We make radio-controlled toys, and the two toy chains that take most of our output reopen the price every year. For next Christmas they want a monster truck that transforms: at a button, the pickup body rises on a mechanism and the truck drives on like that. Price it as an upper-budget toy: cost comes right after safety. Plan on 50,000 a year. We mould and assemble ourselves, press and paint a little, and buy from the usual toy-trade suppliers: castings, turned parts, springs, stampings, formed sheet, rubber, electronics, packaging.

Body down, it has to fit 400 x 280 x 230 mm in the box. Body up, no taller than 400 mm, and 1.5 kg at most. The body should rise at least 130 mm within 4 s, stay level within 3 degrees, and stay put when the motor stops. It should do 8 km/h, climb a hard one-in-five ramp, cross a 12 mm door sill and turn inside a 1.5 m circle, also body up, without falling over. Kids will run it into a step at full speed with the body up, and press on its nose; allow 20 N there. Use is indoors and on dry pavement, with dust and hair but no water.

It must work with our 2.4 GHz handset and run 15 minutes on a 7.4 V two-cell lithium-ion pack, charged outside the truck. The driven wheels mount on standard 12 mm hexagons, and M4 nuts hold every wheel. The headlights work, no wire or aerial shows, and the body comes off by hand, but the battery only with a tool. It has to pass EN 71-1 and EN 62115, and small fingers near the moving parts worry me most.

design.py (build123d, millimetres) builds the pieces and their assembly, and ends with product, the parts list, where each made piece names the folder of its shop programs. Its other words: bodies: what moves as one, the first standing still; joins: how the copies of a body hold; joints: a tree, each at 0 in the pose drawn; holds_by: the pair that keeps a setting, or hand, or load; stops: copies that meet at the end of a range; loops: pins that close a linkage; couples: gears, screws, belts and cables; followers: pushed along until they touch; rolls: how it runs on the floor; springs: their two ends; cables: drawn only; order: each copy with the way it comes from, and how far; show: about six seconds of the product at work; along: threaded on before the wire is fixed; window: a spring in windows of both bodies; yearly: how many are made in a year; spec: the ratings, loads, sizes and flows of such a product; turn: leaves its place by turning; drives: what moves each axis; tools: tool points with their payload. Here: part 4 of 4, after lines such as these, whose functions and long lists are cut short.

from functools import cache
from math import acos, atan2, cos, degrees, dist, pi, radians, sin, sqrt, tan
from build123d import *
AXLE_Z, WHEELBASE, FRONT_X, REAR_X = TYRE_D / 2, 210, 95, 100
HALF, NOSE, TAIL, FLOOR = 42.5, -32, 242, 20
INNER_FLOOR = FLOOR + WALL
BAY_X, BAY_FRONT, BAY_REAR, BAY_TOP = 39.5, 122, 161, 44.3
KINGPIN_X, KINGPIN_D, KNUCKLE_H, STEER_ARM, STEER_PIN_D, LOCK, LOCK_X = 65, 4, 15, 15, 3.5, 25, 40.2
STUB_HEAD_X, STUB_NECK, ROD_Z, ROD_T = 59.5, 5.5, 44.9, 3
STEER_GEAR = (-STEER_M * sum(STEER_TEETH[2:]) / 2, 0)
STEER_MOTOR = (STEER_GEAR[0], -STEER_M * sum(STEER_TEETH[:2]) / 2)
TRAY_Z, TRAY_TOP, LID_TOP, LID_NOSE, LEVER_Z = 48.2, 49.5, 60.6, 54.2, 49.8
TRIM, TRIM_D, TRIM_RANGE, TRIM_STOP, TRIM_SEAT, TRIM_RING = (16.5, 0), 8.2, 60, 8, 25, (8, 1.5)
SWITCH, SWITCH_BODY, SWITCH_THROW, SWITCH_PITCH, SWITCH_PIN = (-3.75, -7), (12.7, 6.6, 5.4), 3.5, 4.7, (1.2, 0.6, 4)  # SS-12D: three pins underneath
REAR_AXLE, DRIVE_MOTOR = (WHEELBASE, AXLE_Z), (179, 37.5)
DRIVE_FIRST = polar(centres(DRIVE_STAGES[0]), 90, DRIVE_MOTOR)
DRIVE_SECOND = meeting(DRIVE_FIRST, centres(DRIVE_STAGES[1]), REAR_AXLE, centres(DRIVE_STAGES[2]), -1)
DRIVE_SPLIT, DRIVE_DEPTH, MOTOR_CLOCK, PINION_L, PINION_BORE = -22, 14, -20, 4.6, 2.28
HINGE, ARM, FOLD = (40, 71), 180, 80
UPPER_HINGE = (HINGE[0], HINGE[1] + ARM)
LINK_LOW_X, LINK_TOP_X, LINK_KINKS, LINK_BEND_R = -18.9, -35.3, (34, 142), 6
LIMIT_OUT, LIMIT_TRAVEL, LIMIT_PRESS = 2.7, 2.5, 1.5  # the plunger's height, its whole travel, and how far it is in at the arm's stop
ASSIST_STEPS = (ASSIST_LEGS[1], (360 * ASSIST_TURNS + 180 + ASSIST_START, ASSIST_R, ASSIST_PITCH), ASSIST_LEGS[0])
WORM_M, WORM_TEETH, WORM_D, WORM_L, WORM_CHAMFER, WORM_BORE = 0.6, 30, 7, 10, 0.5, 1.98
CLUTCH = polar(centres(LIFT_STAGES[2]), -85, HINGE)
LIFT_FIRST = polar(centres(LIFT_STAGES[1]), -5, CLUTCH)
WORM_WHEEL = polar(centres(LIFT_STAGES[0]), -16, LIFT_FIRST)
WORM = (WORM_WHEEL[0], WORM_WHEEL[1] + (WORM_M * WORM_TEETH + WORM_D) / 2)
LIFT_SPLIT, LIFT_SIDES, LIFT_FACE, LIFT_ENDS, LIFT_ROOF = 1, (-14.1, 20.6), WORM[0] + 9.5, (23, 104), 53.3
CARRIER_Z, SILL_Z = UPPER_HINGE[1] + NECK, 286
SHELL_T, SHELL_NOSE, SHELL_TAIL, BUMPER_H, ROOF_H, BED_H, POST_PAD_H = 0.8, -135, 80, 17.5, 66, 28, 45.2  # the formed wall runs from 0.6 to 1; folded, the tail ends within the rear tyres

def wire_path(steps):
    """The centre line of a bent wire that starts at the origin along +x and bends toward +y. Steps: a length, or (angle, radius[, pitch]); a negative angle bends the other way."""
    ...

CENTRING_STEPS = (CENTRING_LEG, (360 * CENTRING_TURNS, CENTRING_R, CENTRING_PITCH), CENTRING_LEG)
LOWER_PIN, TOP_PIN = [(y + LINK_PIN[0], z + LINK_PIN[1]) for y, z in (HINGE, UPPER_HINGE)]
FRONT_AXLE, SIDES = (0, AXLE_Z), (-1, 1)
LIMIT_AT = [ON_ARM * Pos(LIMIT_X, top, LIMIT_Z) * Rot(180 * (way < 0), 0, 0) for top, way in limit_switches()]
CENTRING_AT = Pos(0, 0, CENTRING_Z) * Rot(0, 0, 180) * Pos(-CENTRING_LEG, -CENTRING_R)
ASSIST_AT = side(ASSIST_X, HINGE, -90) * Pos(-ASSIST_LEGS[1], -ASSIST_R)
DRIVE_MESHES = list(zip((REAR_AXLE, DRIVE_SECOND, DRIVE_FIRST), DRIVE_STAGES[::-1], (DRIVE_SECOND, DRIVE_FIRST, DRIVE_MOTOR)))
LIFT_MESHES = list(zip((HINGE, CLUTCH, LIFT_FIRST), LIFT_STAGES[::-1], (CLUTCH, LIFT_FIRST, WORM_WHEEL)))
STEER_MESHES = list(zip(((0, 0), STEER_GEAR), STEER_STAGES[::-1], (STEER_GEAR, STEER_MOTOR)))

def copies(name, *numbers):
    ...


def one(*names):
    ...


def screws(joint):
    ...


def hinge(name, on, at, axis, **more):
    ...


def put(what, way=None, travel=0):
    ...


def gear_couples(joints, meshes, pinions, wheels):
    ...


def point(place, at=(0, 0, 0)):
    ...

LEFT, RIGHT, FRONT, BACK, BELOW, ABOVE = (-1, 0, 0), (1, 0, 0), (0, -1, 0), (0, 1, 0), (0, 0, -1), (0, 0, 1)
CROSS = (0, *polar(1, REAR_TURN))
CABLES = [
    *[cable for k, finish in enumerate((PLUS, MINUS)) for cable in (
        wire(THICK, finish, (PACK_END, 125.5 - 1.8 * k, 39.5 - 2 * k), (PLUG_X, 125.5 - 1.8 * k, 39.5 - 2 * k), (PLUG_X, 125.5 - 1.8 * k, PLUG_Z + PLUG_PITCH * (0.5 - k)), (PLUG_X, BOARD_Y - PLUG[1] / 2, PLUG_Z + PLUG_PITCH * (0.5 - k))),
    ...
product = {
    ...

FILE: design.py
    "bodies": {
        "chassis": one("Tub"),
        "rear axle": one("Rear axle", "Axle gear") + copies("Cross pin", 1, 2, 3) + copies("Wheel hub", 1, 2) + [c for name in ("Tyre", "Rim", "Wheel washer", "Wheel nut") for c in copies(name, 3, 4)],
        "second drive gear": one("Second drive gear"),
        "first drive gear": one("First drive gear"),
        "drive rotor": one("Drive rotor", "Drive pinion"),
        **{f"{hand} kingpin": [f"{name}-{k}" for name in ("Steering knuckle", "Stub axle", "Wheel washer", "Wheel nut")] for k, hand in ((1, "left"), (2, "right"))},
        **{f"{hand} wheel": [f"Rim-{k}", f"Tyre-{k}"] for k, hand in ((1, "left"), (2, "right"))},
        "tie rod": one("Tie rod"),
        "steer": one("Steering lever"),
        "steering gear": one("Steering gear", "Saver pinion", "Saver ring"),  # gripping; under a knock the pinion turns in the ring
        "steering rotor": one("Steering rotor", "Steering pinion"),
        "trim": one("Trim peg"),
        "power": one("Switch knob", "Switch slider"),
        "arm": one("Arm front", "Arm back", "Sector", "Upper hinge pin") + copies("Hinge bush", 1, 2) + copies("Limit switch", 1, 2) + screws("arm"),
        "clutch": one("Clutch pinion", "Second lift gear", "Clutch spindle", "Clutch spring", "Clutch washer", "Clutch clip"),  # engaged; under overload the gear lifts and turns on the spindle
        "first lift gear": one("First lift gear"),
        "worm wheel": one("Worm wheel"),
        "lift rotor": one("Lift rotor", "Worm"),
        "link": one("Link", "Trip pin", "Lower link bush", "Upper link bush"),
        "raised limit": ["Limit plunger-1"],
        "folded limit": ["Limit plunger-2"],
        "body": one("Lower knuckle", "Upper knuckle", "Upper link pin", "Carrier", "Lamp plug", "Shell") + [c for name in ("Body post", "Body clip", "LED") for c in copies(name, 1, 2, 3, 4)] + screws("knuckle") + screws("posts") + screws("carrier"),
    },
    "joins": [
        *[[f"Tyre-{k}", f"Rim-{k}", "snap"] for k in (1, 2, 3, 4)],  # the beads are stretched over the flanges into keyed grooves
        *[[f"Stub axle-{k}", f"Steering knuckle-{k}", "press"] for k in (1, 2)],
        *[[f"Cross pin-{k}", "Rear axle-1", "press"] for k in (1, 2, 3)],
        *[[copy, "Carrier-1", "glue"] for copy in copies("LED", 1, 2, 3, 4) + one("Lamp plug")],  # hot melt
        *[[f"Hinge bush-{k}", "Sector-1", "press"] for k in (1, 2)],
        *[[f"Body clip-{k}", f"Body post-{k}", "snap"] for k in (1, 2, 3, 4)],
        *[[*one(a, b), "press"] for a, b in (
            ("Steering pinion", "Steering rotor"), ("Drive pinion", "Drive rotor"), ("Worm", "Lift rotor"), ("Clutch pinion", "Clutch spindle"), ("Middle bearing", "Left drive case"), ("Trip pin", "Link"),
            ("Lower link bush", "Link"), ("Upper link bush", "Link"), ("Hinge shaft", "Front housing"), ("Lower link pin", "Front housing"), ("Upper link pin", "Lower knuckle"), ("Main switch", "Steering lid"), ("Switch slider", "Switch knob"))],  # in plastics each is also knurled or shut in
    ],
    "joints": [
        hinge("arm", "chassis", (0, *HINGE), LEFT, range=[0, FOLD]),
        hinge("body", "arm", (0, *UPPER_HINGE), RIGHT, range=[0, FOLD]),
        hinge("link", "chassis", (LINK_LOW_X, *LOWER_PIN), LEFT, range=[0, FOLD]),
        hinge("clutch", "chassis", (LIFT_SPLIT, *CLUTCH), LEFT),
        hinge("first lift gear", "chassis", (LIFT_SPLIT, *LIFT_FIRST), LEFT),
        hinge("worm wheel", "chassis", (LIFT_SPLIT, *WORM_WHEEL), LEFT),
        hinge("lift rotor", "chassis", (LIFT_SPLIT, LIFT_FACE, WORM[1]), FRONT),
        hinge("rear axle", "chassis", (0, *REAR_AXLE), RIGHT),
        hinge("second drive gear", "chassis", (DRIVE_SPLIT, *DRIVE_SECOND), RIGHT),
        hinge("first drive gear", "chassis", (DRIVE_SPLIT, *DRIVE_FIRST), RIGHT),
        hinge("drive rotor", "chassis", (0, *DRIVE_MOTOR), RIGHT),
        hinge("steer", "chassis", (0, 0, LEVER_Z), ABOVE, range=[-LOCK, LOCK]),
        hinge("steering gear", "chassis", (*STEER_GEAR, LEVER_Z), ABOVE),
        hinge("steering rotor", "chassis", (*STEER_MOTOR, TRAY_TOP), ABOVE),
        hinge("left kingpin", "chassis", (-KINGPIN_X, *FRONT_AXLE), ABOVE, range=[-LOCK, LOCK]),
        hinge("right kingpin", "chassis", (KINGPIN_X, *FRONT_AXLE), ABOVE, range=[-LOCK, LOCK]),
        hinge("tie rod", "left kingpin", (-KINGPIN_X, STEER_ARM, ROD_Z), BELOW, range=[-LOCK, LOCK]),
        hinge("left wheel", "left kingpin", (-FRONT_X, *FRONT_AXLE), RIGHT),
        hinge("right wheel", "right kingpin", (FRONT_X, *FRONT_AXLE), RIGHT),
        hinge("trim", "chassis", (*TRIM, FLOOR), ABOVE, range=[-TRIM_RANGE, TRIM_RANGE], holds_by=one("Trim ring", "Trim peg")),
        {"name": "power", "type": "slide", "on": "chassis", "moves": "power", "at": [*SWITCH, LID_TOP], "axis": list(LEFT), "range": [0, SWITCH_THROW], "holds_by": one("Switch knob", "Main switch")},
        {"name": "raised limit", "type": "slide", "on": "arm", "moves": "raised limit", "at": point(LIMIT_AT[0]), "axis": list(ABOVE), "range": [LIMIT_PRESS - LIMIT_TRAVEL, LIMIT_PRESS]},
        {"name": "folded limit", "type": "slide", "on": "arm", "moves": "folded limit", "at": point(LIMIT_AT[1]), "axis": list(ABOVE), "range": [0, LIMIT_TRAVEL]},
    ],
    "stops": [
        *[{"joint": "arm", "at": end, "between": one("Arm back", "Lower link pin")} for end in (0, FOLD)],
        *[{"joint": "steer", "at": end, "between": one("Tie rod", "Tub")} for end in (-LOCK, LOCK)],
    ],
    "loops": [
        {"between": ["link", "body"], "at": [LINK_TOP_X, *TOP_PIN], "axis": list(RIGHT)},
        {"between": ["tie rod", "right kingpin"], "at": [KINGPIN_X, STEER_ARM, ROD_Z], "axis": list(ABOVE)},
        {"between": ["tie rod", "steer"], "type": "slot", "at": [0, STEER_ARM, ROD_Z + 1], "axis": list(ABOVE), "along": list(BACK)},
    ],
    "couples": [
        *gear_couples(("arm", "clutch", "first lift gear", "worm wheel"), LIFT_MESHES, ("Clutch pinion", "First lift gear", "Worm wheel"), ("Sector", "Second lift gear", "First lift gear")),
        {"follows": "lift rotor", "drive": "worm wheel", "ratio": WORM_TEETH, "between": one("Worm", "Worm wheel")},
        *gear_couples(("rear axle", "second drive gear", "first drive gear", "drive rotor"), DRIVE_MESHES, ("Second drive gear", "First drive gear", "Drive pinion"), ("Axle gear", "Second drive gear", "First drive gear")),
        *gear_couples(("steer", "steering gear", "steering rotor"), STEER_MESHES, ("Saver pinion", "Steering pinion"), ("Steering lever", "Steering gear")),
    ],
    "followers": [
        {"joint": "raised limit", "between": ["Limit plunger-1", "Trip pin-1"], "toward": 1},
        {"joint": "folded limit", "between": ["Limit plunger-2", "Trip pin-1"], "toward": -1},
    ],
    "springs": [
        {"copy": "Assist spring-1", "from": ["arm", point(ASSIST_AT)], "to": ["chassis", point(ASSIST_AT, wire_path(ASSIST_STEPS) @ 1)]},
        {"copy": "Centring spring-1", "from": ["steer", point(CENTRING_AT)], "to": ["trim", point(CENTRING_AT, wire_path(CENTRING_STEPS) @ 1)], "window": True},
    ],
    "drives": [
        {"joint": "arm", "by": one("Lift motor", "Lift rotor"), "rated": 0.6, "peak": 1.0, "speed": 27},  # at the peak the clutch slips, on a trapped finger or when forced by hand
        {"joint": "rear axle", "by": one("Drive motor", "Drive rotor"), "rated": 0.21, "peak": 0.55, "speed": 2880},
        {"joint": "steer", "by": one("Steering motor", "Steering rotor"), "rated": 0.08, "peak": 0.14, "speed": 600},
    ],
    "tools": [{"on": "Shell-1", "at": [0, 0, SILL_Z + ROOF_H], "payload_kg": 0}],
    "rolls": {"along": list(FRONT), "wheels": [["left wheel", "Tyre-1"], ["right wheel", "Tyre-2"], ["rear axle", "Tyre-3", "Tyre-4"]], "driven_by": "rear axle"},
    "cables": CABLES,
    "order": [
        put(one("Tub")),
        put(one("Trim ring"), ABOVE, 40),
        put(one("Trim peg"), ABOVE, 60),
        put(one("Tie rod"), ABOVE, 30),
        *[step for k, way in ((1, RIGHT), (2, LEFT)) for step in (
            {"group": f"knuckle {k}", "steps": [put([f"Steering knuckle-{k}"]), put([f"Stub axle-{k}"], way, 60)]},
            put([f"@knuckle {k}"], ABOVE, 40))],
        {"group": "steering motor", "steps": [put(one("Steering case")), put(one("Steering motor", "Steering rotor"), BELOW, 30), put(one("Steering pinion"), ABOVE, 20)]},
        put(["@steering motor"], ABOVE, 50),
        put(copies("Steering pin", 1, 2), ABOVE, 20),
        put(one("Steering lever"), ABOVE, 25),
        {"group": "saver", "steps": [put(one("Saver pinion")), put(one("Steering gear"), ABOVE, 15), put(one("Saver ring"), ABOVE, 15)]},
        put(["@saver"], ABOVE, 20),
        put(one("Centring spring"), ABOVE, 20),
        put(one("Steering lid"), ABOVE, 25),
        put(screws("steering"), BELOW, 40),
        put(one("Main switch", "Switch knob"), ABOVE, 20),
        put(one("Switch slider"), ABOVE, 15),

        {"group": "lift unit", "steps": [
            put(one("Right lift case")),
            put(one("Worm wheel pin", "Lift gear pin"), LEFT, 45),
            {"group": "clutch", "steps": [
                put(one("Clutch spindle")), put(one("Clutch pinion"), LEFT, 45), put(one("Second lift gear"), LEFT, 30), put(one("Clutch spring"), LEFT, 25),
                put(one("Clutch washer"), LEFT, 15), put(one("Clutch clip"), BACK, 15)]},
            put(["@clutch"], LEFT, 45),
            put(one("Worm wheel"), LEFT, 30),
            {"group": "lift motor", "steps": [put(one("Lift motor", "Lift rotor")), put(one("Worm"), FRONT, 20)]},
            put(["@lift motor"], LEFT, 40),
            put(one("First lift gear"), LEFT, 30),
            put(one("Left lift case"), LEFT, 40),
            put(screws("lift case"), LEFT, 35)]},
        put(one("Door nut"), ABOVE, 40),
        put(["@lift unit"], ABOVE, 50),
        put(screws("lift feet"), ABOVE, 40),
        {"group": "rear drive", "steps": [
            put(one("Right drive case")),
            {"group": "drive motor", "steps": [put(one("Drive motor", "Drive rotor")), put(one("Drive pinion"), LEFT, 20)]},
            put(["@drive motor"], RIGHT, 120),
            put(copies("Motor screw", 1, 2), LEFT, 25),  # with a thread-locking patch
            put(one("Gear pin", "Drive gear pin"), LEFT, 35),
            put(one("First drive gear"), LEFT, 30),
            put(one("Second drive gear"), LEFT, 30),
            {"group": "axle", "steps": [put(one("Rear axle")), put(["Cross pin-2"], CROSS, 15), put(one("Axle gear"), LEFT, 110)]},
            put(["@axle"], LEFT, 170),
            {"group": "left case", "steps": [put(one("Left drive case")), put(one("Middle bearing"), RIGHT, 30)]},
            put(["@left case"], LEFT, 105),
            put(screws("drive case"), LEFT, 30),
            *[step for k, pin, way in ((1, 1, LEFT), (2, 3, RIGHT)) for step in (put([f"Axle bush-{k}"], way, 50), put([f"Cross pin-{pin}"], CROSS, 15), put([f"Wheel hub-{k}"], way, 40))]]},
        put(["@rear drive"], ABOVE, 60),
        put(one("Board"), ABOVE, 30),
        put(copies("Board screw", 1, 2, 3, 4), ABOVE, 25),
        put(one("Front housing"), ABOVE, 40),
        put(screws("front housing"), BELOW, 40),
        put(one("Deck"), ABOVE, 25),
        put(copies("Small screw", 1, 2, 3, 4), ABOVE, 25),
        {"group": "tower", "steps": [
            put(one("Arm back")),
            *[put([f"Limit switch-{k}", f"Limit plunger-{k}"], FRONT, 30) for k in (1, 2)],
            {"group": "upper hinge", "steps": [
                put(one("Lower knuckle")), put(one("Upper link pin"), LEFT, 30), put(one("Upper knuckle"), ABOVE, 20), put(screws("knuckle"), ABOVE, 50),
                put(one("Upper hinge pin"), RIGHT, 110), {"group": "link", "steps": [put(one("Link")), put(one("Trip pin", "Lower link bush", "Upper link bush"), RIGHT, 20)]}, put(["@link"], LEFT, 40)]},  # its bushes are reamed in the link's jig first
            put(["@upper hinge"], FRONT, 70),
            {"group": "sector", "steps": [put(one("Sector")), put(one("Assist spring"), LEFT, 35), put(["Hinge bush-1"], LEFT, 15), put(["Hinge bush-2"], RIGHT, 15)]},
            put(["@sector"], FRONT, 60),
            put(one("Arm front"), FRONT, 50),
            put(screws("arm"), BACK, 35)]},
        {"put": ["@tower"], "path": [[0, -0.25, 3], [0, 0, 60]]},
        put(one("Hinge shaft"), RIGHT, 120),
        put(one("Lower link pin"), LEFT, 90),
        {"put": one("Gear hood"), "path": [[0, 7, 0], [0, 0, 40]]},
        put(one("Chassis cover"), ABOVE, 40),  # after the arm, whose harness is laid in the combs and plugged into the board first
        put(screws("cover"), BELOW, 40),
        {"group": "carrier", "steps": [put(one("Carrier")), put(copies("Body post", 1, 2, 3, 4), ABOVE, 20), put(screws("posts"), BELOW, 35), put(copies("LED", 1, 2, 3, 4), BACK, 15), put(one("Lamp plug"), ABOVE, 20)]},
        put(["@carrier"], ABOVE, 30),
        put(screws("carrier"), ABOVE, 25),
        {"group": "guard", "steps": [put(one("Guard bracket")), put(one("Guard spring"), ABOVE, 20), put(screws("buffer"), BELOW, 30), put(one("Guard"), FRONT, 20), put(copies("Small screw", 5, 6), FRONT, 20)]},
        put(["@guard"], BELOW, 50),
        put(screws("bracket"), BELOW, 20),
        *[step for k, way in enumerate((LEFT, RIGHT) * 2, 1) for step in (
            {"group": f"wheel {k}", "steps": [put([f"Rim-{k}"]), put([f"Tyre-{k}"], way, 60)]},
            put([f"@wheel {k}"], way, 60), put([f"Wheel washer-{k}"], way, 25), put([f"Wheel nut-{k}"], way, 25))],
        put(one("Shell"), ABOVE, 70),
        put(copies("Body clip", 1, 2), BACK, 10),
        put(["Body clip-3"], RIGHT, 10),
        put(["Body clip-4"], LEFT, 10),
        put(one("Battery pack", "Pack plug"), BELOW, 40),
        {"group": "door", "steps": [put(one("Battery door")), put(one("Door screw"), BELOW, 15), put(one("Door screw clip"), RIGHT, 15)]},
        {"put": ["@door"], "turn": {"at": [0, BAY_REAR, INNER_FLOOR], "axis": list(RIGHT), "angle": 14}, "path": [[0, -3, -0.75], [0, 0, -20]]},
    ],
    "show": [
        {"move": {"arm": FOLD}, "seconds": 1.6},
        {"light": True, "move": {"rear axle": 180}, "seconds": 0.8},
        {"move": {"steer": LOCK}, "seconds": 0.4},
        {"move": {"steer": -LOCK}, "seconds": 0.6},
        {"move": {"steer": 0}, "seconds": 0.4},
        {"move": {"arm": 0}, "seconds": 1.6},
        {"move": {"rear axle": 0}, "seconds": 0.8},
    ],
    "spec": {"grams": 1300, "volts": 7.4, "run_hours": 0.25, "size": [None, None, SILL_Z + ROOF_H]},
}
